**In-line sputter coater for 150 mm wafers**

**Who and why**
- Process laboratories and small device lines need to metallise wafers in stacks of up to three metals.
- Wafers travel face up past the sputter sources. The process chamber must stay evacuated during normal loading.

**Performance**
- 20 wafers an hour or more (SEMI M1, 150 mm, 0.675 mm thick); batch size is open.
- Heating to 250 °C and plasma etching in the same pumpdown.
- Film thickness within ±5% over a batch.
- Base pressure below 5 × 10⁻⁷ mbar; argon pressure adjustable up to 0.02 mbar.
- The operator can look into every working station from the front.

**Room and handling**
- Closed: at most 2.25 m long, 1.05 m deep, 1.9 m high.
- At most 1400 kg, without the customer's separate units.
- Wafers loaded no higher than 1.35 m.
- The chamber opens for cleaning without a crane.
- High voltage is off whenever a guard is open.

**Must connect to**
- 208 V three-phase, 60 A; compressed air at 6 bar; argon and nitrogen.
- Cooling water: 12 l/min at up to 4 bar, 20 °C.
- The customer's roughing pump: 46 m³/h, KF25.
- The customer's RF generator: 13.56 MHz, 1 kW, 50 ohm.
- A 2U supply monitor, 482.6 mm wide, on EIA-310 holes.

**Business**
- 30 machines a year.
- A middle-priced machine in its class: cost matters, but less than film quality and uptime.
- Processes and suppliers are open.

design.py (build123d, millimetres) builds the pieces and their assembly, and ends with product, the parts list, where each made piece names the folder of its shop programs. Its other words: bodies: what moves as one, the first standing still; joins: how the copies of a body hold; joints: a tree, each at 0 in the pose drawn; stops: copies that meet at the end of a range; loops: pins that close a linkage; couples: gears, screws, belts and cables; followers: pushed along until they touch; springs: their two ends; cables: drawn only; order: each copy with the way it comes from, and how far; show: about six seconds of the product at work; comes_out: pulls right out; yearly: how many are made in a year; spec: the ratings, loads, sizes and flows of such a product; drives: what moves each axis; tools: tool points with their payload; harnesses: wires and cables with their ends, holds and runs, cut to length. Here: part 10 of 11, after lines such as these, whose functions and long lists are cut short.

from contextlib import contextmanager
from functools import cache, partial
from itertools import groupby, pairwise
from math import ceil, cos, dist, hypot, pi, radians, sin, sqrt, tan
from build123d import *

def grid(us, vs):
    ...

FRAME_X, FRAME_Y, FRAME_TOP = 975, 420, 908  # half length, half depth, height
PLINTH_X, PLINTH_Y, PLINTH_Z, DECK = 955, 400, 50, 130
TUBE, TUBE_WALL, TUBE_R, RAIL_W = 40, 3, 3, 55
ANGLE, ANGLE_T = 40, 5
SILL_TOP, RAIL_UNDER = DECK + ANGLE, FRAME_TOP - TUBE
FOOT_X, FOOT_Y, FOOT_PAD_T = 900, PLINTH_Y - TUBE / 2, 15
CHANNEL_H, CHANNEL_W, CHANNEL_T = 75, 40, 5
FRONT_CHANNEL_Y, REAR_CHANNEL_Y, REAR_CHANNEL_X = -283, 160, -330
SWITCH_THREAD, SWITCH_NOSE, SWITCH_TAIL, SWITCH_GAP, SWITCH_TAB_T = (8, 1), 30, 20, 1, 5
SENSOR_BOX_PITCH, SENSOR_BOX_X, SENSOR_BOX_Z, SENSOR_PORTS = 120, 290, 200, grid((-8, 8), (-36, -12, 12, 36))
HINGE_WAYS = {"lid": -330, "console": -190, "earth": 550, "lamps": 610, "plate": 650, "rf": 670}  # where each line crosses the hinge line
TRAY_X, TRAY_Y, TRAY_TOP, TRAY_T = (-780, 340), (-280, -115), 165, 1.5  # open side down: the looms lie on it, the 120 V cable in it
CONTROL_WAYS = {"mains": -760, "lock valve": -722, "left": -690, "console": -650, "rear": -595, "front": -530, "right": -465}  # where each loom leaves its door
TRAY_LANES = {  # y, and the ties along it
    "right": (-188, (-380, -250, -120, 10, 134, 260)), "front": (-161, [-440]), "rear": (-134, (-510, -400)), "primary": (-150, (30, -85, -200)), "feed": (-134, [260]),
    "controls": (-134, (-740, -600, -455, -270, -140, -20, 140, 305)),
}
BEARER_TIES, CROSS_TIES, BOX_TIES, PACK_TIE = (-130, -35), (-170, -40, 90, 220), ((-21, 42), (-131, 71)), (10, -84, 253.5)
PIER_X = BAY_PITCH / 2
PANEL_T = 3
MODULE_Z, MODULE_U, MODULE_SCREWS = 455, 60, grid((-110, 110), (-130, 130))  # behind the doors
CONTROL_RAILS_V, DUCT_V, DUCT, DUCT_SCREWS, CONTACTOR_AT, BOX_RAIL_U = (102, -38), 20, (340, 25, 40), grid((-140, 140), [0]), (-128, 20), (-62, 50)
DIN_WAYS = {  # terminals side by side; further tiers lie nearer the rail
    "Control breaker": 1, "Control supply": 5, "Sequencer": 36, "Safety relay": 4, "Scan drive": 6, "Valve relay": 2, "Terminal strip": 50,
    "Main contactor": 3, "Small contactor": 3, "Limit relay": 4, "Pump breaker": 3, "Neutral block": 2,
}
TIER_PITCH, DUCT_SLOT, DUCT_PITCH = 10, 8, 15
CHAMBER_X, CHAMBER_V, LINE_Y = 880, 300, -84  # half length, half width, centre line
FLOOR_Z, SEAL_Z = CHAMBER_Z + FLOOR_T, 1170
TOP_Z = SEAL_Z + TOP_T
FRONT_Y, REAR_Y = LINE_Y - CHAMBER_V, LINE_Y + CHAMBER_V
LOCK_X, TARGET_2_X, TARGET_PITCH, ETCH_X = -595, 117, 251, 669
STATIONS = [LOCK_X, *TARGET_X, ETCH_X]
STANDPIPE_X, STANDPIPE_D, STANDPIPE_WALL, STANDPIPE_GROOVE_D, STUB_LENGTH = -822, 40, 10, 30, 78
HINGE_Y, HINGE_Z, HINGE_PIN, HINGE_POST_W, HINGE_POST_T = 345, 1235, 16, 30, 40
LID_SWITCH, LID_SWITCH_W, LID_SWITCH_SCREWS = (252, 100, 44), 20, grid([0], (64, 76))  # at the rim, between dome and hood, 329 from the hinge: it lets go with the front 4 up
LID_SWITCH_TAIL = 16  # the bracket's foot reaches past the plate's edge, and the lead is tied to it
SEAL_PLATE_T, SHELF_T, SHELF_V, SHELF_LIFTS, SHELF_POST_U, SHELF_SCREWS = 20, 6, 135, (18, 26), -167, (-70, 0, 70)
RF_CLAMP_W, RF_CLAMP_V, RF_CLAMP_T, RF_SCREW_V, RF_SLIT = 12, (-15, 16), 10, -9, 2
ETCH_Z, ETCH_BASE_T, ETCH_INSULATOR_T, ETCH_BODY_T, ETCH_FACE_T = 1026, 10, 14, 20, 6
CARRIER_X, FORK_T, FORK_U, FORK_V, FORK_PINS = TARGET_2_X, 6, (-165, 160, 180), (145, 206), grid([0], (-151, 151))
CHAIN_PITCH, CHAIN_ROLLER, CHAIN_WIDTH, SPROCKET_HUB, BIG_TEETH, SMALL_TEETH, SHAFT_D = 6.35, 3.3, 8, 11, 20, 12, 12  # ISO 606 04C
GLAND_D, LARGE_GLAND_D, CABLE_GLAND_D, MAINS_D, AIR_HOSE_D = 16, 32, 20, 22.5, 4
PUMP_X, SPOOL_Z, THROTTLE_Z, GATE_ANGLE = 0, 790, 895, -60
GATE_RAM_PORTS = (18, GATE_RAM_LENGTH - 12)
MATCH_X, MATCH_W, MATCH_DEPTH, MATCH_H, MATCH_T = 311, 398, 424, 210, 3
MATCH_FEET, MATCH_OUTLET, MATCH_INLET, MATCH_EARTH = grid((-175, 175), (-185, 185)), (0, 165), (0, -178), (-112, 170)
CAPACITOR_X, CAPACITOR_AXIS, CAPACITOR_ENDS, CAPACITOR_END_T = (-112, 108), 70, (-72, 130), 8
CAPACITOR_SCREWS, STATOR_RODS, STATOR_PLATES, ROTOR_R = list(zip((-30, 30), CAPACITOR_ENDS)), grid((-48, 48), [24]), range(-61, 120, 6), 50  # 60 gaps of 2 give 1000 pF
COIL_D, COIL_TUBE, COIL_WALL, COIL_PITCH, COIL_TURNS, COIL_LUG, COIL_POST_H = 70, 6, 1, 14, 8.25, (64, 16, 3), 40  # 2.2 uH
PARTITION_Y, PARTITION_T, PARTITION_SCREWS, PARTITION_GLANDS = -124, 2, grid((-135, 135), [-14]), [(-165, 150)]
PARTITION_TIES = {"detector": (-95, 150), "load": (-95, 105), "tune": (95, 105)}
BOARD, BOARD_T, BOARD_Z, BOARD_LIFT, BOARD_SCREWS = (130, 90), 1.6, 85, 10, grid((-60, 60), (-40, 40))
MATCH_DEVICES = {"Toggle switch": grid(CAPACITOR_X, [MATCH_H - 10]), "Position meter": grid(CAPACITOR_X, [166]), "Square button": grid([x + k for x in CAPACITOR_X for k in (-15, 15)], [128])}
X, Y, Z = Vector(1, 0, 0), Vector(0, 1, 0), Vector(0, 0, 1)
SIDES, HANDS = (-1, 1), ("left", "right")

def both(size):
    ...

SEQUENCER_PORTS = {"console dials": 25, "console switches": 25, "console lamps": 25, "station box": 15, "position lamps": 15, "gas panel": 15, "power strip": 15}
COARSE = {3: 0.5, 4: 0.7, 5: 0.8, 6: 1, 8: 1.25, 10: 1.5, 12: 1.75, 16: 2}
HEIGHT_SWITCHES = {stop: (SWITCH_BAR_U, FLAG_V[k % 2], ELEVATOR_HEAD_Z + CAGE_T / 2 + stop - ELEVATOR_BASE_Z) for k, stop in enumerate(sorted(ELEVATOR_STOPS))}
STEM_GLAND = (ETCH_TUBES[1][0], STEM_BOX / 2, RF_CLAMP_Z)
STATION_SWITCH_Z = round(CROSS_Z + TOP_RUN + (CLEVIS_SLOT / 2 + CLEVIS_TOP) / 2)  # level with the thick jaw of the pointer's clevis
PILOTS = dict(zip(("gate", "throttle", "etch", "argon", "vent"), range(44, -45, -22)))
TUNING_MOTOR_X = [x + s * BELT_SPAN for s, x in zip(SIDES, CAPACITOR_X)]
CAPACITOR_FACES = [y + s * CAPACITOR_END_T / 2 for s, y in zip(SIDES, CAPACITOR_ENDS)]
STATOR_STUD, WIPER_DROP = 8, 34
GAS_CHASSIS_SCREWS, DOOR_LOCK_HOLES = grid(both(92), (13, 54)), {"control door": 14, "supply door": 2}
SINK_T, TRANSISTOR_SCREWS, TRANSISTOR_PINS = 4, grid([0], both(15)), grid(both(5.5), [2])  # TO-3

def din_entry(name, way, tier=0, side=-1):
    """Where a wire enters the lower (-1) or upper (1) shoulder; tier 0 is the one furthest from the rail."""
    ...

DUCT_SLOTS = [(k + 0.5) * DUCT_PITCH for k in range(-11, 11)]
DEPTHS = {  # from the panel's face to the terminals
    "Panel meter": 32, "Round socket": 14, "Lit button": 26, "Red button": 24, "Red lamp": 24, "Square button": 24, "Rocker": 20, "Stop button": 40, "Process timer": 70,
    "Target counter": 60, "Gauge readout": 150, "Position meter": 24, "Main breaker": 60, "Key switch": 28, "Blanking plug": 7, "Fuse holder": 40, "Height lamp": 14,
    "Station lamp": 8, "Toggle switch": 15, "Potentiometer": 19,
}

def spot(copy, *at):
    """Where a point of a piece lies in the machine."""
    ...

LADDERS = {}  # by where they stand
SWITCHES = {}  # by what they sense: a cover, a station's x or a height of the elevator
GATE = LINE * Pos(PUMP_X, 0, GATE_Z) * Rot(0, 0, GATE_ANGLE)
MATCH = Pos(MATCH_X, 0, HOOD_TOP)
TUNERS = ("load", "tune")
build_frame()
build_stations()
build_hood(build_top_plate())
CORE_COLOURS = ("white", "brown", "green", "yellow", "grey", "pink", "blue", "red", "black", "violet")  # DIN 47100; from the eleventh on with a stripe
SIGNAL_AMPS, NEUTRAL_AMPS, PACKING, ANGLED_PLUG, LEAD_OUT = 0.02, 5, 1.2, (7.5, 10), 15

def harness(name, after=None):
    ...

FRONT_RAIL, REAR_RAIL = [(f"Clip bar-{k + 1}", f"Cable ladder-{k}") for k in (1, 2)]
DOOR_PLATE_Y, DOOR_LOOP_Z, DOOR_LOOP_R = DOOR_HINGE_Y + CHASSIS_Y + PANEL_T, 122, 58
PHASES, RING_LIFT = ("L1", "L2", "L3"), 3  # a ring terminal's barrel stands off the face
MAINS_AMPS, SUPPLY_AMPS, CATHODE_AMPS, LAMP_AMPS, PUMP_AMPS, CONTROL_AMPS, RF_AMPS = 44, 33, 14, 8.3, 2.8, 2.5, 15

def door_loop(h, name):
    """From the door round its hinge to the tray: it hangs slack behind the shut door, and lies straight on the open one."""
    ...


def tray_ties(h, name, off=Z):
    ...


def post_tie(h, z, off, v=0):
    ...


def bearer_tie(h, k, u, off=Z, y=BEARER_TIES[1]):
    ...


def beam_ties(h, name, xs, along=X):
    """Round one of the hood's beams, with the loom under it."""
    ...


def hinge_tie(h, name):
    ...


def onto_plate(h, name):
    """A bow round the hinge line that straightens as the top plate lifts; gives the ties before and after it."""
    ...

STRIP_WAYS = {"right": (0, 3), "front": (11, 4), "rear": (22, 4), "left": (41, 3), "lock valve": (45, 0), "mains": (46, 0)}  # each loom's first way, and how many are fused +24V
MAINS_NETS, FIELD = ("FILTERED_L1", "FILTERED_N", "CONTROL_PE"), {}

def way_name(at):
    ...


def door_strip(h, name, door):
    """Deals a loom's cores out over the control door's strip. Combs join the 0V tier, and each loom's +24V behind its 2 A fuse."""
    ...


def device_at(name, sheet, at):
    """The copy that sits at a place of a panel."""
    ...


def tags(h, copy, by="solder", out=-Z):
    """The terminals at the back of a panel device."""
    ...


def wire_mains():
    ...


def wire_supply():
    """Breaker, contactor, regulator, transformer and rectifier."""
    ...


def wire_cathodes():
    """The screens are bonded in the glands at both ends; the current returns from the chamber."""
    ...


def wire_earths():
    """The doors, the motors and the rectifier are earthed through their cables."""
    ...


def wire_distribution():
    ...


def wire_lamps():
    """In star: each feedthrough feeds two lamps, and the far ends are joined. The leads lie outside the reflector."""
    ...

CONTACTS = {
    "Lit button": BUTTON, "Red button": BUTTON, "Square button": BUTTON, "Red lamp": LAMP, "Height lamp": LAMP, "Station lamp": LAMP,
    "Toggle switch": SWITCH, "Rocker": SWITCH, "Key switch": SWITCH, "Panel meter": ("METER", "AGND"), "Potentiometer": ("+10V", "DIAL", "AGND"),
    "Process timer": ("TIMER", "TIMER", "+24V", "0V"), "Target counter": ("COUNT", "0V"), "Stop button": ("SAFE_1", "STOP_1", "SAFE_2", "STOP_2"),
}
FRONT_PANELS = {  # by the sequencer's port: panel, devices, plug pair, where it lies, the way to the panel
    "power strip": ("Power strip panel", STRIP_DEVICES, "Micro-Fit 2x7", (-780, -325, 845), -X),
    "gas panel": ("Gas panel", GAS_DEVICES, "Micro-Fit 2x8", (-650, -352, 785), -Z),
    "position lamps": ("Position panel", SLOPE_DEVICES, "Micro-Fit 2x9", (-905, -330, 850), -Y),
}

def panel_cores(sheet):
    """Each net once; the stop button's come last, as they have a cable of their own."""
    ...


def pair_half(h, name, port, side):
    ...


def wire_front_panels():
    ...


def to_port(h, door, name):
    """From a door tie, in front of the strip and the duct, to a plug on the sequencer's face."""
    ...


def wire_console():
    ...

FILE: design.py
# ---------------------------------------------------------------- matching network
def wire_matching():
    """Detector, load capacitor to earth, then coil and tune capacitor in series; the board drives both motors."""
    def at(x, y, z):
        return (MATCH * Pos(x, y, z + MATCH_T)).position

    def partition_tie(name):
        return h.tie("Match partition-1", at(PARTITION_TIES[name][0], PARTITION_Y - PARTITION_T, PARTITION_TIES[name][1]), X, -Y)

    def stator(copy, side, end):
        (u, z), y = STATOR_RODS[side > 0], CAPACITOR_FACES[end > 0]
        return f"Capacitor stator-{copy}", "solder", (u, y + end * STATOR_STUD, z), Y * end

    def wiper(copy):
        return f"Capacitor wiper-{copy}", "solder", (0, STATOR_STUD, -WIPER_DROP), Y

    straps = {
        "RF_IN": (("RF detector-1", "solder", (0, -2, 0), -Z), stator(1, -1, 1), [], "@match back"),
        "RF_LOAD": (stator(1, 1, 1), ("Coil lug-2", "ring M4", (0, 0, COIL_LUG[2] + RING_LIFT), Y, Z), [at(-64, 168, 94), at(-38, 168, 50), at(-40, 110, 46)], "@tuning drives"),
        "RF_TUNE": (stator(2, -1, -1), ("Coil lug-1", "solder", (COIL_LUG[0] - 18, -COIL_LUG[1] / 2, COIL_LUG[2] / 2), -Y), [at(60, -108, 94), at(6, -100, 42)], "@tuning drives"),
        "RF_EARTH": (wiper(1), ("Match pan-1", "ring M4", (*MATCH_EARTH, MATCH_T + RING_LIFT), X, Z), [at(-112, 170, 38), at(-72, 170, 40), at(-72, 170, 3)], "@tuning drives"),
    }
    for net, (first, last, corners, after) in straps.items():
        with harness("Match link " + net[3:].lower(), after) as h:
            h.run(h.on("from", *first), *corners, h.on("to", *last), dressed=True, bend=18)
            h.wire(net, "from.1", "to.1", 6, RF_AMPS, "white", "PTFE")
    with harness("Match detector", "@match back") as h:
        (x, z), nets = PARTITION_GLANDS[0], "MAGNITUDE MID PHASE"
        h.later("Match side-2")
        mounts = [h.mount("Match side-1", at(PANEL_T - MATCH_W / 2, y, z), Y, X) for y in (110, -30)]
        h.run(h.on("unit", "RF detector-1", "solder", (0, 5, 0), -Z), *mounts, at(x, PARTITION_Y + 35, z), h.on("cores", "Grommet-8", "strip", (0, 0, 6)))
        h.run("cores", at(x, PARTITION_Y - 26, z), at(-125, -130, z), partition_tie("detector"), at(-70, -130, z), at(-45, -170, z - 10), h.header("detector"), cover="twisted", bend=12)
        h.multicore("unit", "cores", nets, make="screened")
        for pin, (net, colour) in enumerate(zip(nets.split(), CORE_COLOURS), 1):
            h.wire(net, "cores." + net, f"detector.{pin}", colour=colour)
    for k, (name, s, error) in enumerate(zip(TUNERS, SIDES, ("MAGNITUDE", "PHASE")), 1):
        axis, x = name.upper(), CAPACITOR_X[k - 1]
        with harness(f"Match {name} drive", "Servo board-1") as h:
            tie = partition_tie(name)
            h.run(h.header(name), at(58 * s, -165, BOARD_Z), at(74 * s, -165, 100), at(78 * s, -129, 105), tie)
            h.run(tie, at(x, -130, 105), at(x, -158, 98), h.on("pot", f"Feedback potentiometer case-{k}", "solder", (0, 0, -18), -Z, pitch=5))
            h.run(tie, at(x + 25 * s, -130, 105), at(TUNING_MOTOR_X[k - 1], -190, 98), h.on("motor", f"Tuning motor case-{k}", "solder", (0, 0, -48), -Z, pitch=8))
            for pin, (net, end, colour) in enumerate(((axis + "_A", "motor.1", "red"), (axis + "_B", "motor.2", "blue"), ("+24V", "pot.1", ""), (axis + "_WIPER", "pot.2", "white"), ("GND", "pot.3", "black")), 1):
                h.wire(net, f"{name}.{pin}", end, 0.25, 0.15 if "motor" in end else SIGNAL_AMPS, colour)
        toggle, meter, less, more = [device_at(kind, "Match front", spot) for kind, spots in MATCH_DEVICES.items() for spot in spots if abs(spot[0] - x) < 20]
        with harness(f"Match {name} panel", more) as h:
            mount = h.mount("Match front-1", at(x - 45 * s, PANEL_T - MATCH_DEPTH / 2, 105), Z, Y)
            for copy in (toggle, meter, less, more):
                end = h.nodes[tags(h, copy)][0]
                h.run(mount, at(x - 45 * s, -204, 122), (MATCH_X + x - 32 * s, -174, min(end.Z, 1668)), copy, dressed=True)
            h.later("@match front")
            h.run(mount, at(x - 45 * s, -204, 30), at(45 * s, -190, 12), at(28 * s, -185, 46), h.header(name + " panel"))
            plug = f"{name} panel."
            for net, pins in (("+24V", [plug + "1", more + ".1"]), (error, [plug + "2", toggle + ".1"]), (axis + "_IN", [plug + "3", toggle + ".2"]), (axis + "_METER", [plug + "4", meter + ".1"]),
                              ("GND", [plug + "5", meter + ".2"]), ("GND", [plug + "6", less + ".1"]), (axis + "_HAND", [toggle + ".3", more + ".2", less + ".2"])):
                h.chain(net, pins)
    with harness("RF cable", "@match back") as h:  # its screen is bonded in both glands
        x, top = HINGE_WAYS["rf"], h.clamp("Cable gland-6", (0, 0, 19))
        rear, = beam_ties(h, "rear", [x], Y)
        h.run(h.on("tune", "Capacitor wiper-2", "solder", (0, STATOR_STUD + 2, -WIPER_DROP), Vector(-1, 0.2, 0.7).normalized(), Y), at(0, MATCH_OUTLET[1], 111), top, (MATCH_X, MATCH_OUTLET[1], 1355), (420, 112, 1418), *beam_ties(h, "middle", [520]), (x, 110, 1419), (x, 200, 1419), rear)
        h.later("Hinge pin-2")
        below, (rail,), foot = hinge_tie(h, "rf"), h.ties(REAR_RAIL, [ETCH_X + STEM_GLAND[0]], -Z, across=True), h.clamp("Cable gland-1", (0, 0, 19))
        h.run(rear, (x, HINGE_Y + 25, HINGE_Z + 5), (x, 316, 1135), below, bend=110, slack=3)
        h.run(below, (x, 316, 1030), (672, 356, 930), (672, 368, 845), rail)
        h.run(rail, foot, slack=2)  # it rises and falls 20 about level with the platform's stroke
        h.run(foot, h.on("platform", "RF clamp-1", "solder", (0, RF_CLAMP_V[1], 0), Y))
        h.cable("RG-393 flex coax", 10, "tune", "platform", amps=RF_AMPS)


# ---------------------------------------------------------------- the control door's looms
THREE_WIRE, CONTACT, COIL = "1 3 4", "1 4", "3 4"  # pins of M8 and M12 plugs, IEC 60947-5-2


def wire_left():
    with harness("Lock valve lead", "@control door") as h:
        door, tray_tie = door_loop(h, "lock valve")
        spare = [(n * 7 + k * 1.75 - 836, y, z) for n in range(3) for k, (y, z) in enumerate(((-140, 400), (-175, 260), (-95, 125), (-35, 240)))]  # spare length, tied up
        valve, hanger = h.plug("valve", "Roughing valve-1"), h.tie("Roughing valve-1", (STANDPIPE_X - 20, LINE_Y, 715), Z, -X)
        h.run(tray_tie, (-722, -120, 170), (-770, -80, 160), *spare[::-1][1:], (-845, -100, 420), hanger, dressed=True, bend=35, cover="ties")
        h.run(hanger, (-858, -90, 790), (-876, -178, 790), (-876, -178, 731), valve)
        with door_strip(h, "lock valve", door) as field:
            field(valve, "0V ROUGH_LOCK", COIL, 0.1, 0.5)
    with harness("Left loom", "@control door") as h:
        door, tray_tie = door_loop(h, "left")
        ties = h.ties(LADDERS["left"], (210, 330, 430, 530, 650, 790), -X, -1)
        h.run(tray_tie, (-685, -108, 174), bearer_tie(h, 1, -28), (-684, -10, 138), (-752, 25, 142), (-752, 216, 145), *ties)
        h.run(ties[0], (-752, 216, 315), (-820, 282, 315), h.plug("air", "Air regulator-1"))
        h.run(ties[1], h.plug("platform flow", "Flow switch-1"))
        h.run(ties[3], h.plug("cathode flow", "Flow switch-2"))
        h.run(ties[4], (-752, 216, 680), (-795, 290, 690), h.plug("bypass", "Water valve-1"))
        h.run(ties[5], (-750, 216, 880), h.mount("Drive plate-1", (-800, 248, 930), Z, Y), (-800, 258, 980), h.plug("position", "Position potentiometer case-1", angled=X))
        with door_strip(h, "left", door) as field:
            field("air", "+24V AIR_OK", CONTACT)
            field("platform flow", "+24V 0V PLATFORM_FLOW", THREE_WIRE)
            field("cathode flow", "+24V 0V CATHODE_FLOW", THREE_WIRE)
            field("bypass", "0V BYPASS", COIL, 0.35, 0.5)
            field("position", "POT_10V 0V POSITION", THREE_WIRE, make="screened")

def wire_rear():
    with harness("Rear loom", "@control door") as h:
        door, tray_tie = door_loop(h, "rear")
        on_tray, (post,) = tray_ties(h, "rear"), h.ties(LADDERS["transformer"], [180], -X, across=True)
        up, side, rail = h.ties(LADDERS["rear"], (280, 450, 620, 760), X, -1), h.ties(LADDERS["rear"], (330, 470, 590), -X, -1), h.ties(REAR_RAIL, (-170, -70, 30, 220, 400), -Z, -1)
        h.run(tray_tie, (CONTROL_WAYS["rear"], -134, 177), *on_tray, (-312, -134, 177), post, (-312, 90, 180), (-285, 150, 180), (-285, 236, 180), *up, (-285, 240, 853), *rail[:3], (88, 276, 857), *rail[3:])
        h.run(on_tray[0], (-470, -130, 172), (-440, -90, 170), (-384, -70, 118), bearer_tie(h, 2, -TUBE, -X), (-385, 50, 115), (-495, 50, 70), h.plug("fan", "Transformer fan-1"))
        h.run(on_tray[1], (-320, -134, 177), (-304, -44, 200), *h.ties(LADDERS["transformer"], [280], -X, -1), (-304, -44, 354), (-395, -35, 354), h.plug("thermal", "Transformer core-1", "thermal"))
        h.run(post, (-312, 236, 185), *side, (-306, 236, 640), (-369, 270, 648), h.plug("island", "Valve island-1", angled=-Y))
        h.run(side[0], (-306, 236, 400), (-380, 175, 440), (-435, 190, 455), h.plug("selector", "Target selector-1", "relays", angled=Z))
        h.run(up[0], (-283, 240, 350), (-270, 335, 430), h.plug("inlet", "Inlet valve-1"))
        h.run(rail[0], (-105, 240, 855), (-85, 244, 915), h.plug("motor", "Scan motor case-1", "motor"))
        h.run(rail[1], (-25, 240, 855), (-13, 244, 915), h.plug("encoder", "Scan motor case-1", "encoder"))
        h.run(rail[1], (20, 238, 855), (60, 225, 935), h.mount("Rear channel-1", (150, REAR_CHANNEL_Y + CHANNEL_T, 946), X, Y), h.plug("box", "Sensor box-2", "trunk"))
        (below, arm), mount = onto_plate(h, "plate"), h.mount("Top plate-1", (690, 80, TOP_Z), Y, Z)
        h.run(arm, (512, 170, 1205), (690, 160, 1196), mount)
        h.run(rail[-1], (450, 240, 856), (495, 240, 880), *h.ties(REAR_RAIL, [565], Z, -1), (HINGE_WAYS["plate"], 268, 876), below)
        h.run(mount, h.plug("thermocouple", "Heater thermocouple-1", angled=Y))
        h.run(mount, h.on("cut-out", "Heater cut-out-1", "spade 4.8", (0, 14, 11.5), Y, pitch=7))
        h.run(mount, (690, 40, 1194), (795, 25, 1194), h.mount("Top plate-1", (800, -20, TOP_Z), Y, Z), h.plug("hood lock", "Hood lock-1"))
        with door_strip(h, "rear", door) as field:
            field("fan", "+24V 0V", amps=0.75, mm2=0.5)
            field("thermal", "+24V TRANSFORMER_OK", CONTACT)
            field("selector", "TARGET_1 TARGET_2 0V TARGET_3 UNEARTH", amps=0.3)
            field("island", "GATE THROTTLE ETCH ARGON VENT 0V", amps=0.2)
            field("inlet", "0V WATER", COIL, 0.35, 0.5)
            field("box", "+24V 0V LID_SHUT PLATE_SHUT THROTTLED GATE_SHUT GATE_OPEN", amps=0.1)
            field("hood lock", "STOP_1 GUARD_1 STOP_2 GUARD_2 UNLOCK 0V", amps=0.13, make="flex")
            field("cut-out", "LIMIT_OK LIMIT_COIL", amps=0.2, mm2=0.5, make="flex silicone")
            field("thermocouple", "+24V TEMPERATURE LIMIT_LOOP LIMIT_SIGNAL", make="screened flex silicone")
            field("encoder", "ENCODER_5V 0V ENCODER_A ENCODER_B TACHO_A TACHO_B", make="screened")
            field("motor", "MOTOR_A MOTOR_B", "1 3", 3.5, 1.5, "screened")


def wire_front():
    with harness("Front loom", "@control door") as h:
        door, tray_tie = door_loop(h, "front")
        up, left, right = h.ties(LADDERS["front"], (300, 450, 610, 770), -X, -1), h.ties(FRONT_RAIL, (-390, -490, -590, -670, -830), -Z, -1), h.ties(FRONT_RAIL, (-210, -50, 110), -Z, -1)
        h.run(tray_tie, (CONTROL_WAYS["front"], -161, 177), *tray_ties(h, "front"), (-315, -161, 180), (-312, -254, 240), *up, (-312, -262, 854), *left)
        h.run(up[-1], (-306, -275, 820), (-290, -280, 858), *right, (160, -276, 852), (165, -215, 835), (180, -225, 946), h.plug("box", "Sensor box-1", "trunk"))
        h.run(up[1], (-312, -240, 505), (-472, -84, 490), h.plug("heights", "Sensor box-3", "trunk"))
        for k in (1, 2):
            h.run(up[2], (-312, -254, 690), (h.nodes[h.plug(f"readout {k}", f"Gauge readout-{k}", "control", angled=-Z, keyed="coding pin")][0].X, -250, 690), f"readout {k}")
        h.run(left[3], h.plug("gas", "Flow controller-1", angled=Z), slack=3)
        for name in list(SEQUENCER_PORTS)[3:]:
            to_port(h, door, name)
        h.multicore("station box", "box", "+24V 0V STATION_1 STATION_2 STATION_3 STATION_4 STATION_5 ETCH_DOWN ETCH_UP", amps=0.1)
        for (name, (sheet, *_)), tie in zip(FRONT_PANELS.items(), (left[3], left[2], left[4])):
            h.run(tie, pair_half(h, name + " pair", name, -1))
            h.multicore(name, name + " pair", " ".join(net for net in panel_cores(sheet) if net not in CONTACTS["Stop button"]), amps=0.1)
        with door_strip(h, "front", door) as field:
            field("heights", "+24V 0V HEIGHT_1 HEIGHT_2 HEIGHT_3 HEIGHT_4 HEIGHT_5 ROUGH_CHAMBER ELEVATOR_HEIGHT", amps=0.2)
            field("readout 1", "+24V 0V LOCK_PRESSURE BASE_PRESSURE", amps=0.6, make="screened")
            field("readout 2", "+24V 0V ROUGH_PRESSURE PROCESS_PRESSURE VACUUM_OK", amps=0.3, make="screened")
            field("gas", "+24V 0V GAS_SET GAS_FLOW", amps=0.2, make="screened")
            field("power strip pair", " ".join(CONTACTS["Stop button"]), "11 12 13 14")


OIL_VALVES = {"elevator": "ELEVATOR", "lid": "LID", "top plate": "PLATE"}


def wire_right():
    with harness("Right loom", "@supply door") as h:
        (door, tray_tie), (other_door, other_tie), ties = door_loop(h, "right"), door_loop(h, "regulator"), tray_ties(h, "right")
        y = TRAY_LANES["right"][0]
        h.run(tray_tie, *ties)
        h.run(ties[3], other_tie)
        h.run(other_door, (78, -404, 345), h.plug("regulator", "DC regulator-1", "control", angled=-Z), slack=3)
        h.run(other_door, (80, -406, 335), (110, -404, 365), h.terminals("contactor", "Main contactor-1", {"MAIN_COIL": (0, 9), "0V": (0, 10)}))
        for name, tie in zip(DOOR_LOCK_HOLES, (ties[0], ties[-1])):
            tail = h.nodes[h.on(name, SWITCHES[name], "lead", (0, 0, SWITCH_TAIL))][0]
            h.run(tie, (tail.X + 66, y, 172), (tail.X + 66, y - 36, 171), (tail.X + 60, -285, 140), (tail.X - 2, -285, 138), (tail.X - 2, -280, 85), (tail.X, tail.Y, 85), name)
        bearer, post, fork = bearer_tie(h, 4, TUBE, X, BEARER_TIES[0]), post_tie(h, 250, X, 10), h.fork((496, 85, 356), Y)
        h.run(ties[-1], (300, -200, 171), (360, -200, 170), (495, -225, 140), (486, -170, 118), bearer, (487, -60, 118), post, (488, -60, 356), fork)
        h.run(post, (488, -60, 310), h.plug("pressure", "Power pack-1", "pressure"))
        for duty in OIL_VALVES:
            h.run(fork, (496, h.nodes[h.plug(duty, "Power pack-1", duty, keyed="length of its branch")][0].Y, 356), duty, bend=28)
        mount, (pump_post,) = bearer_tie(h, 3, -28), h.ties(LADDERS["pump"], [230], X, -1)
        h.run(ties[3], (50, y, 173), (76, y + 8, 213), h.plug("cryo valve", "Roughing valve-3"))
        h.run(ties[3], (60, y + 10, 169), (128, y + 12, 169), (128, -105, 171), (104, -80, 136), mount, (102, 0, 148), (96, 222, 150), pump_post, (94, 222, 310), (130, 290, 330), (196, 300, 348), h.on("remote", "Round socket-2", "solder", (0, 0, -DEPTHS["Round socket"]), -Z, pitch=3))
        with door_strip(h, "right", door) as field:
            field("control door", "+24V 0V CONTROL_DOOR")
            field("supply door", "+24V 0V SUPPLY_DOOR")
            field("regulator", "POWER_SET VOLTS AMPS ENABLE 0V", make="screened")
            field("contactor", "MAIN_COIL 0V", amps=0.4, mm2=0.5)
            field("cryo valve", "0V ROUGH_CRYO", COIL, 0.1)
            field("remote", "ROUGHING_PUMP RF_ON RF_SET RF_POWER 0V", make="screened")
            field("pressure", "+24V OIL_OK", CONTACT)
            for duty, net in OIL_VALVES.items():
                field(duty, f"{net}_DOWN 0V {net}_UP", "2 3 4", 1.2, 0.5)
    with harness("Cold head cable", "Cryopump vessel-1") as h:  # the helium compressor feeds it
        h.run(h.on("socket", "Round socket-1", "solder", (0, 0, -DEPTHS["Round socket"]), -Z, pitch=4), (-28, 310, 340), (82, 305, 270), *h.ties(LADDERS["pump"], [260], -X, across=True), (82, 130, 255), (0, 90, 232), h.plug("head", "Cryopump vessel-1"))
        h.multicore("socket", "head", "HEAD_L1 HEAD_L2 HEAD_L3 HEAD_PE", amps=0.6, mm2=0.75)


# ---------------------------------------------------------------- gauges and switches
def wire_gauges():
    def readout(name, k, socket):
        return h.plug(name, f"Gauge readout-{k}", socket, angled=Z, keyed="coding pin")

    def gauge_cable(name, amps=0.1):
        h.multicore(name, name + " gauge", f"+24V {name.upper()}_IDENT 0V {name.upper()}_SIGNAL", amps=amps, make="screened")

    with harness("Lock gauge cable", "@gas and gauge panels") as h:
        h.run(readout("lock", 1, "first"), *h.ties(FRONT_RAIL, (-630, -750), -Z, 1), (-790, -240, 858), (-790, -150, 820), (-822, -144, 825), h.plug("lock gauge", "Lock gauge-1"))
        gauge_cable("lock")
    with harness("Chamber gauge cables", "@gas and gauge panels") as h:
        near, far = h.ties(FRONT_RAIL, (-470, -370), -Z, 1), h.ties(FRONT_RAIL, (-190, -10, 230, 390, 570, 730), -Z, 1)
        h.run(readout("ion", 1, "second"), *near, (-350, -247, 858), (-310, -205, 856), (-275, -205, 856), (-245, -248, 858), *far)
        for name, socket in (("rough", "first"), ("process", "second")):
            h.run(readout(name, 2, socket), near[1], slack=2)
        h.run(near[1], (-345, -240, 856), *h.ties(LADDERS["front"], [790], -X, 1), (-312, -200, 725), h.plug("ion gauge", "Ion gauge-1", angled=X))
        h.run(far[3], (425, -240, 858), (415, -214, 790), h.plug("rough gauge", "Pirani gauge-1", angled=-X))
        h.run(far[-1], (800, -248, 858), (800, -100, 740), h.plug("process gauge", "Capacitance gauge-1", angled=-Y))
        gauge_cable("ion", 0.4)
        gauge_cable("rough")
        gauge_cable("process")


def wire_switches():
    """Each comes with its lead, which takes an M8 plug for its junction box."""
    def switch(duty):
        return h.on(SWITCHES[duty], SWITCHES[duty], "lead", (0, 0, SWITCH_TAIL))

    def to_box(box, k, end, net):
        h.multicore(h.on(f"port {k + 1}", f"Sensor box-{box}", "M8 3", (*SENSOR_PORTS[k], 30), keyed="numbered sleeve"), end, "+24V 0V " + net, THREE_WIRE, make="flex")
        return f"port {k + 1}"

    def station(k, n, ties, *corners):
        end = switch(STATIONS[k])
        h.drop(ties, end, (STATIONS[k], -262, 875), (STATIONS[k], -232, 925), lead=35)
        h.run(to_box(1, n, end, f"STATION_{k + 1}"), *corners, ties[0])

    with harness("Station leads left", "Sensor box-2") as h:
        ties = h.ties(FRONT_RAIL, (150, 30, -90, -230, -390, -530), Z, -1)
        h.run(*ties[:4], (-262, -272, 874), (-268, -272, 916), (-340, -272, 916), (-346, -272, 874), *ties[4:], bend=18)
        for k, n in enumerate((0, 4, 1)):
            station(k, n, ties, (235, -195, 915), (215, -262, 876))
    with harness("Station leads right", "@etch cylinder") as h:
        ties = h.ties(FRONT_RAIL, (410, 510, 610), Z, -1)
        h.run(*ties)
        station(4, 2, ties, (345, -190, 925), (362, -270, 876))
        fork = h.fork((ETCH_X, -190, 760), Z)
        h.run(ties[-1], (655, -270, 874), (ETCH_X, -195, 874), fork)
        for name, n in (("down", 3), ("up", 7)):
            h.run(fork, h.plug(name, "Etch cylinder barrel-1", name))
            h.run(to_box(1, n, name, "ETCH_" + name.upper()), (345, -190, 925), (362, -270, 876), ties[0])
    with harness("Station lead beside the box", "Sensor box-2") as h:
        end = switch(STATIONS[3])
        h.run(to_box(1, 6, end, "STATION_4"), (302, -185, 958), (STATIONS[3], -185, STATION_SWITCH_Z), end)
    with harness("Cover leads", "@top plate") as h:
        ties, below = h.ties(REAR_RAIL, (190, 50, -130, -230), Z, 1), hinge_tie(h, "lid")
        x = LOCK_X + LID_SWITCH[0]
        plate = h.tie("Lid switch bracket-1", (x, REAR_Y + LID_SWITCH_TAIL / 2, TOP_Z + SWITCH_TAB_T), Y, Z)
        post = h.tie("Hinge post-2", (-247, 332, 960), Z, -X)
        h.run(*ties, (-262, 296, 874), post, (-262, 335, 1040), (-262, 310, 1065), switch("top plate"))
        h.run(post, (-255, 335, 1020), (HINGE_WAYS["lid"], 319, 1025), below)
        h.run(below, (x + 10, 319, 1130), (x, HINGE_Y + 25, TOP_Z - 10), (x, HINGE_Y - 12, TOP_Z + 48), (x, REAR_Y + 30, TOP_Z + 8), plate, bend=42)
        h.run(plate, (x - 13, 170, TOP_Z + 8), h.mount("Top plate-1", (x - 14, 110, TOP_Z), Y, Z), (x - 14, 48, TOP_Z + 3), (x, 16, TOP_Z + 3), switch("lid"), bend=18)
        h.run(ties[1], (0, 290, 872), (0, 230, 895), h.plug("throttle", "Throttle actuator case-1"))
        for n, end, net in ((0, "throttle", "THROTTLED"), (4, SWITCHES["lid"], "LID_SHUT"), (1, SWITCHES["top plate"], "PLATE_SHUT")):
            h.run(to_box(2, n, end, net), (250, 275, 925), (235, 294, 874), ties[0])
    with harness("Gate leads", "@gate valve") as h:
        (tie,), barrel = h.ties(REAR_RAIL, [410], Z, -1), h.mount("Gate cylinder barrel-1", spot("Gate cylinder barrel-1", 0, 0, 150) + Z * 35, GATE.x_axis.direction, Z)
        h.run(tie, (445, 262, 873), (440, 222, 872), (455, 240, 830), (470, 250, 784), barrel)
        for name, n in (("shut", 3), ("open", 7)):
            h.run(barrel, h.nodes[h.plug(name, "Gate cylinder barrel-1", name)][0] + GATE.x_axis.direction * 42 + Z * 8, name)
            h.run(to_box(2, n, name, "GATE_" + name.upper()), (345, 262, 935), (370, 266, 876), tie)
    with harness("Elevator leads", "@stop switches") as h:
        fork = h.fork((-385, LINE_Y, 705), Z)
        for k, (stop, n) in enumerate(zip(HEIGHT_SWITCHES, (3, 7, 2, 6, 1)), 1):
            h.run(fork, switch(("height", stop)))
            h.run(to_box(3, n, SWITCHES["height", stop], f"HEIGHT_{k}"), fork)
        h.run(fork, h.plug("valve", "Roughing valve-2"))
        h.run(to_box(3, 5, "valve", "ROUGH_CHAMBER"), fork)
    with harness("Elevator sensor lead", "@stop switches") as h:
        sensor = h.plug("sensor", "Elevator cylinder barrel-1", angled=X)
        h.run(to_box(3, 0, sensor, "ELEVATOR_HEIGHT"), (-400, -92, 585), (-400, -125, 540), (-484, -125, 500), (-500, -162, 445), sensor)


# ---------------------------------------------------------------- the control door's plate, wired on the bench
PLATE_GEAR = {  # the nets on each lower shoulder
    "Safety relay-1": "+24V SAFE_1 SAFE_2 0V RESET GUARD_1 GUARD_2 SAFE_24V",
    "Limit relay-1": "+24V LIMIT_LOOP LIMIT_SIGNAL 0V SAFE_24V LIMIT_OK",
    "Scan drive-1": "SAFE_24V SCAN_SPEED 0V SCAN_RUN MOTOR_A MOTOR_B TACHO_A TACHO_B BRAKE_BASE BRAKE_EMITTER BRAKE_COLLECTOR",
}
INTERLOCK_NETS = "HV_ON 0V CONTROL_DOOR SUPPLY_DOOR CATHODE_FLOW VACUUM_OK MAIN_COIL"
HEAVY_NETS = {"+24V": 8, "0V": 8, "SAFE_24V": 6, "MOTOR_A": 3.5, "MOTOR_B": 3.5, "BRAKE_EMITTER": 1, "BRAKE_COLLECTOR": 1, "CONTROL_PE": 0,
              **dict.fromkeys(("FILTERED_L1", "FILTERED_N", "BREAKER_L1"), CONTROL_AMPS)}  # 1.5 mm2, with their amps


def wire_control_plate():
    """The sequencer takes each net that has no other user. The safety relay feeds its outputs, the scan drive and the lamps' limiter."""
    users, (x, y, z) = {}, spot("Wire duct-1", 0, 0, DUCT[2] / 2)
    right, left = x + DUCT[0] / 2 + 10, x - DUCT[0] / 2 - 10

    def noted(end, nets, order):
        for pin, net in nets.items():
            users.setdefault(net, []).append((order, f"{end}.{pin}"))
        return end

    def shoulder(copy, nets):
        ways = DIN_WAYS[copy.rpartition("-")[0]]
        return {(k % ways, k // ways): net for k, net in enumerate(nets.split())}

    def block_end(copy, nets, side, order, x=None):
        return noted(h.terminals(f"{copy} {'upper' if side > 0 else 'lower'} {way_name(min(nets))}", copy, {way_name(at): at for at in nets}, side, x), {way_name(at): net for at, net in nets.items()}, order)

    def through_slots(copy, nets, side):
        def slot(at):
            return min((x + u for u in DUCT_SLOTS), key=lambda slot: abs(slot - spot(copy, *din_entry(copy.rpartition("-")[0], *at)).X))

        for u, ways in groupby(sorted(nets), slot):
            gaps = {abs(h.nodes[fork][0].X - u): fork for fork in forks}
            end = block_end(copy, {at: nets[at] for at in ways}, side, u, u if side > 0 else None)
            corners = [(u, h.nodes[end][0].Y, z)] if side > 0 else [(u, y + 4, z), (u, y + 8, z + 14)]
            dress(gaps[min(gap for gap in gaps if gap > DUCT_PITCH)], *corners, end)

    with harness("Control plate", "@control door chassis") as h:
        forks, dress = [h.fork((x + u, y, z), X) for u in range(135, -136, -90)], partial(h.run, dressed=True, bend=11)
        dress(*forks, **{"in": "Wire duct-1"})
        feeds = [(first, 1) for first, fused in STRIP_WAYS.values() if fused] + [(0, 2)]
        through_slots("Terminal strip-2", {at: net for at, net in FIELD.items() if net not in ("+24V", "0V") or at in feeds}, 1)
        for copy, nets in PLATE_GEAR.items():
            through_slots(copy, shoulder(copy, nets), -1)
        through_slots("Control breaker-1", {(0, 0): "FILTERED_L1"}, -1)
        side = h.fork((right, y - 6, MODULE_Z + CONTROL_RAILS_V[0]), Z)
        dress(forks[0], (right, y - 6, z), side, cover="spiral")
        for copy, nets in (("Control breaker-1", "BREAKER_L1"), ("Control supply-1", "BREAKER_L1 FILTERED_N CONTROL_PE +24V 0V")):
            end = block_end(copy, shoulder(copy, nets), 1, right)
            dress(side, (right, DOOR_PLATE_Y + 8, h.nodes[end][0].Z + 14), h.nodes[end][0] + Z * 14, end)
        side = h.fork((left, y - 4, MODULE_Z + CONTROL_RAILS_V[1]), Z)
        dress(forks[-1], (left, y - 4, z), side, cover="spiral")
        for k, net in enumerate(OIL_VALVES.values(), 1):
            end = block_end(f"Valve relay-{k}", shoulder("Valve relay-1", f"{net}_UP {net}_DOWN {net}_RUN {net}_WAY 0V"), -1, left - k)
            dress(side, (left, DOOR_PLATE_Y + 8, 358), h.nodes[end][0] - Z * 15, end)
        h.later("Drive transistor-1")
        dress(side, (left, DOOR_PLATE_Y + 8, 345), (left + 6, -335, 345), h.on("transistor", "Drive transistor-1", "solder", (0, TRANSISTOR_PINS[0][1], -12), -Z, pitch=TRANSISTOR_PINS[1][0]))
        noted("transistor", {net: net for net in ("BRAKE_BASE", "BRAKE_COLLECTOR", "BRAKE_EMITTER")}, left)
        dress(forks[-1], (left, y + 4, z), (left - 4, -365, z), (-820, -360, z + 8), h.plug("interlock", "Relay box-1"))
        noted("interlock", {net: net for net in INTERLOCK_NETS.split()}, left - 9)
        own = sorted((net for net, pins in users.items() if len(pins) == 1 or net == "CATHODE_FLOW"), key=lambda net: -users[net][0][0])
        through_slots("Sequencer-1", {(0, 0): "+24V", (3, 0): "0V", (6, 0): "SAFE_24V"} | dict(zip([at for at in grid(range(DIN_WAYS["Sequencer"]), (0, 1)) if at not in grid((0, 3, 6), [0])], own)), -1)
        for net, pins in users.items():
            amps = HEAVY_NETS.get(net, 1.2 if net.endswith(("_UP", "_DOWN", "_RUN")) else 0.1)
            h.chain(net, [pin for _, pin in sorted(pins, reverse=True)], 1.5 if net in HEAVY_NETS else 0.5, amps)


# ---------------------------------------------------------------- air hoses
def wire_air():
    def hose(first, last, d=AIR_HOSE_D):
        h.cable("PU hose 6x4" if d == 6 else "PU hose 4x2.5", d, first, last)

    def pilot(duty, u, user, tie):
        start = h.on(f"{duty} {'a' if u < 0 else 'b'}", "Valve island-1", "fitting", (u, PILOTS[duty], 48))
        h.run(start, h.nodes[start][0] - Y * (48 if duty in ("argon", "vent") else 30), (h.nodes[tie][0].X, 296, 700), tie)
        hose(start, user)

    with harness("Air feed", "Valve island-1") as h:
        mounts = [h.mount("Plinth rail-2", (x, FOOT_Y - 13, DECK), X, Z) for x in (-550, -410)]
        ties = [h.tie("Upright-7", (-PIER_X - TUBE / 2, FRAME_Y - 30, z), Z, -X) for z in (290, 455)]
        h.run(h.on("regulator", "Air regulator-1", "fitting", (10, -31, 13), -Y), (-740, 310, 150), (-700, 330, 165), (-640, 367, 141), (-585, 367, 140), *mounts, (-340, 367, 135), (-332, 372, 200), *ties, (-330, 390, 495), (-385, 380, 505),
              h.on("island", "Valve island-1", "fitting", (-35, -55, 8), -X))
        hose("regulator", "island", 6)
    with harness("Air right", "@etch cylinder") as h:
        up, rail = h.ties(LADDERS["rear"], [740], X, 1), h.ties(REAR_RAIL, (-210, -70, 70, 210, 370, 490), -Z, 1)
        barrel, cage = h.mount("Gate cylinder barrel-1", spot("Gate cylinder barrel-1", 0, 0, 215) + Z * 35, GATE.x_axis.direction, Z), h.fork((610, 70, 720), Y)
        h.run(*up, (-288, 270, 857), *rail, (535, 294, 858), (535, 275, 785), barrel, (590, 170, 785), cage)
        for k, u in enumerate(both(12)):
            gate = h.plug(f"gate {k + 1}", "Gate cylinder barrel-1", "ab"[k])
            throttle = h.on(f"throttle {k + 1}", "Throttle actuator case-1", "fitting", (26 * SIDES[k], 0, 90))
            etch = h.plug(f"etch {k + 1}", "Etch cylinder barrel-1", "ab"[k])
            flank = h.mount("Gate cylinder barrel-1", spot("Gate cylinder barrel-1", -35, 0, GATE_RAM_PORTS[k] + 40 * (1 - k)), Z, -GATE.x_axis.direction)
            h.run(rail[4 + k], ((415, 290, 830), (600, 296, 858))[k], h.nodes[flank][0] + Z * 60, flank, h.nodes[flank][0] - Z * 66, h.nodes[gate][0] - Z * 23, gate)
            h.run(rail[1], (h.nodes[throttle][0].X, 285, 835), (h.nodes[throttle][0].X, 230, 835), (h.nodes[throttle][0].X, 180, THROTTLE_Z), throttle)
            h.run(cage, etch, bend=30)
            for duty, user in (("gate", gate), ("throttle", throttle), ("etch", etch)):
                pilot(duty, u, user, *up)
    with harness("Air left", "@chamber") as h:
        up, rail = h.ties(LADDERS["rear"], [780], -X, 1), h.ties(REAR_RAIL, (-390, -570, -770), -Z, 1)
        argon, vent = [h.on(name, f"Gas valve-{k}", "fitting", (0, 0, 195)) for k, name in enumerate(("argon", "vent"), 1)]
        h.run(*up, (-306, 275, 860), *rail, (-815, 290, 860), (-820, 120, 750), argon)
        cross = [h.tie("Cross rail-1", (-PIER_X - RAIL_W / 2, y, RAIL_UNDER + 12), Y, -X) for y in CROSS_TIES[2::-1]]
        h.run(*up, (-312, 260, 825), (-338, 235, 850), (-336, 215, 880), *cross, *h.ties(FRONT_RAIL, (-470, -630, -770), Z, 1), (-795, -240, 872), (-795, -215, 865), (-790, -205, 760), vent)
        pilot("argon", -12, argon, *up)
        pilot("vent", -12, vent, *up)
    with harness("Air to roughing valves", "Roughing valve-3") as h:
        down = h.ties(LADDERS["rear"], (490, 350, 230), X, 1)
        flange = [h.mount("Cable tray-1", (x, TRAY_Y[1], 147), X, Y) for x in (-200, -20)]
        valves = [h.on(f"valve {k}", f"Roughing valve-{k}", "fitting", (0, 0, 200)) for k in (2, 3)]
        h.run(*down, (-290, 264, 150), *h.ties(LADDERS["transformer"], [150], X, across=True), (-292, -75, 149), (-270, -112, 147), *flange, (50, -110, 147), valves[1])
        h.run(down[0], (-290, 264, 440), (-255, 255, 440), (-255, 190, 470), (-262, 100, 620), *h.ties(LADDERS["transformer"], [640], X, across=True), (-294, -85, 640), (-345, -85, 640), (-410, 46, 640), valves[0], bend=24)
        for v, valve in zip((-55, -43), valves):
            outlet = h.on(valve + " feed", "Valve island-1", "fitting", (35, v, 8), X)
            h.run(outlet, h.nodes[outlet][0] + X * 25, (-250, 290, 545), down[0])
            hose(outlet, valve)


wire_mains()
wire_supply()
wire_cathodes()
wire_earths()
wire_distribution()
wire_lamps()
wire_front_panels()
wire_console()
wire_matching()
wire_left()
wire_rear()
wire_front()
wire_right()
wire_gauges()
wire_switches()
wire_control_plate()
wire_air()


# ================================================================ motion
def hinge(name, at, axis, on="frame", **more):
    return {"name": name, "type": "hinge", "on": on, "moves": name, "at": list(at), "axis": list(axis), **more}


def slide(name, at, axis, travel, on="frame", **more):
    return {"name": name, "type": "slide", "on": on, "moves": name, "at": list(at), "axis": list(axis), "range": list(travel), **more}


def chained(follows, drive, between, belt, ratio=1, copy=1):
    return {"follows": follows, "drive": drive, "between": between, "belt": f"{belt}-{copy}", "ratio": ratio}


def drive(joint, fixed, moves, rated, peak, speed, copy=1, **more):
    return {"joint": joint, "by": [f"{fixed}-{copy}", f"{moves}-{copy}"], "rated": rated, "peak": peak, "speed": speed, **more}


def stop(joint, at, *between):
    return {"joint": joint, "at": at, "between": list(between)}


def flow(medium, bar, inlet, outlet, bore, **valves):
    return {"of": medium, "bar": bar, "in": list(spot(*inlet)), "out": list(spot(*outlet)), "bore": bore, **valves}


CHAIN_FEED = BIG_TEETH * CHAIN_PITCH / 360  # mm of chain for each degree of a large sprocket
UNSCREWED = 360 * (PANEL_T + ANGLE_T) / COARSE[5]
SCAN_RANGE = (LOCK_X - CARRIER_X, ETCH_X - CARRIER_X)
ETCH_TOP = ETCH_Z + ETCH_BASE_T + ETCH_INSULATOR_T + ETCH_BODY_T + ETCH_FACE_T
UPPER_SHELF_Z = SEAL_Z + sum(SHELF_LIFTS) + 2 * SHELF_T

product = {
    "name": "in-line sputtering deposition system",
    "yearly": 30,
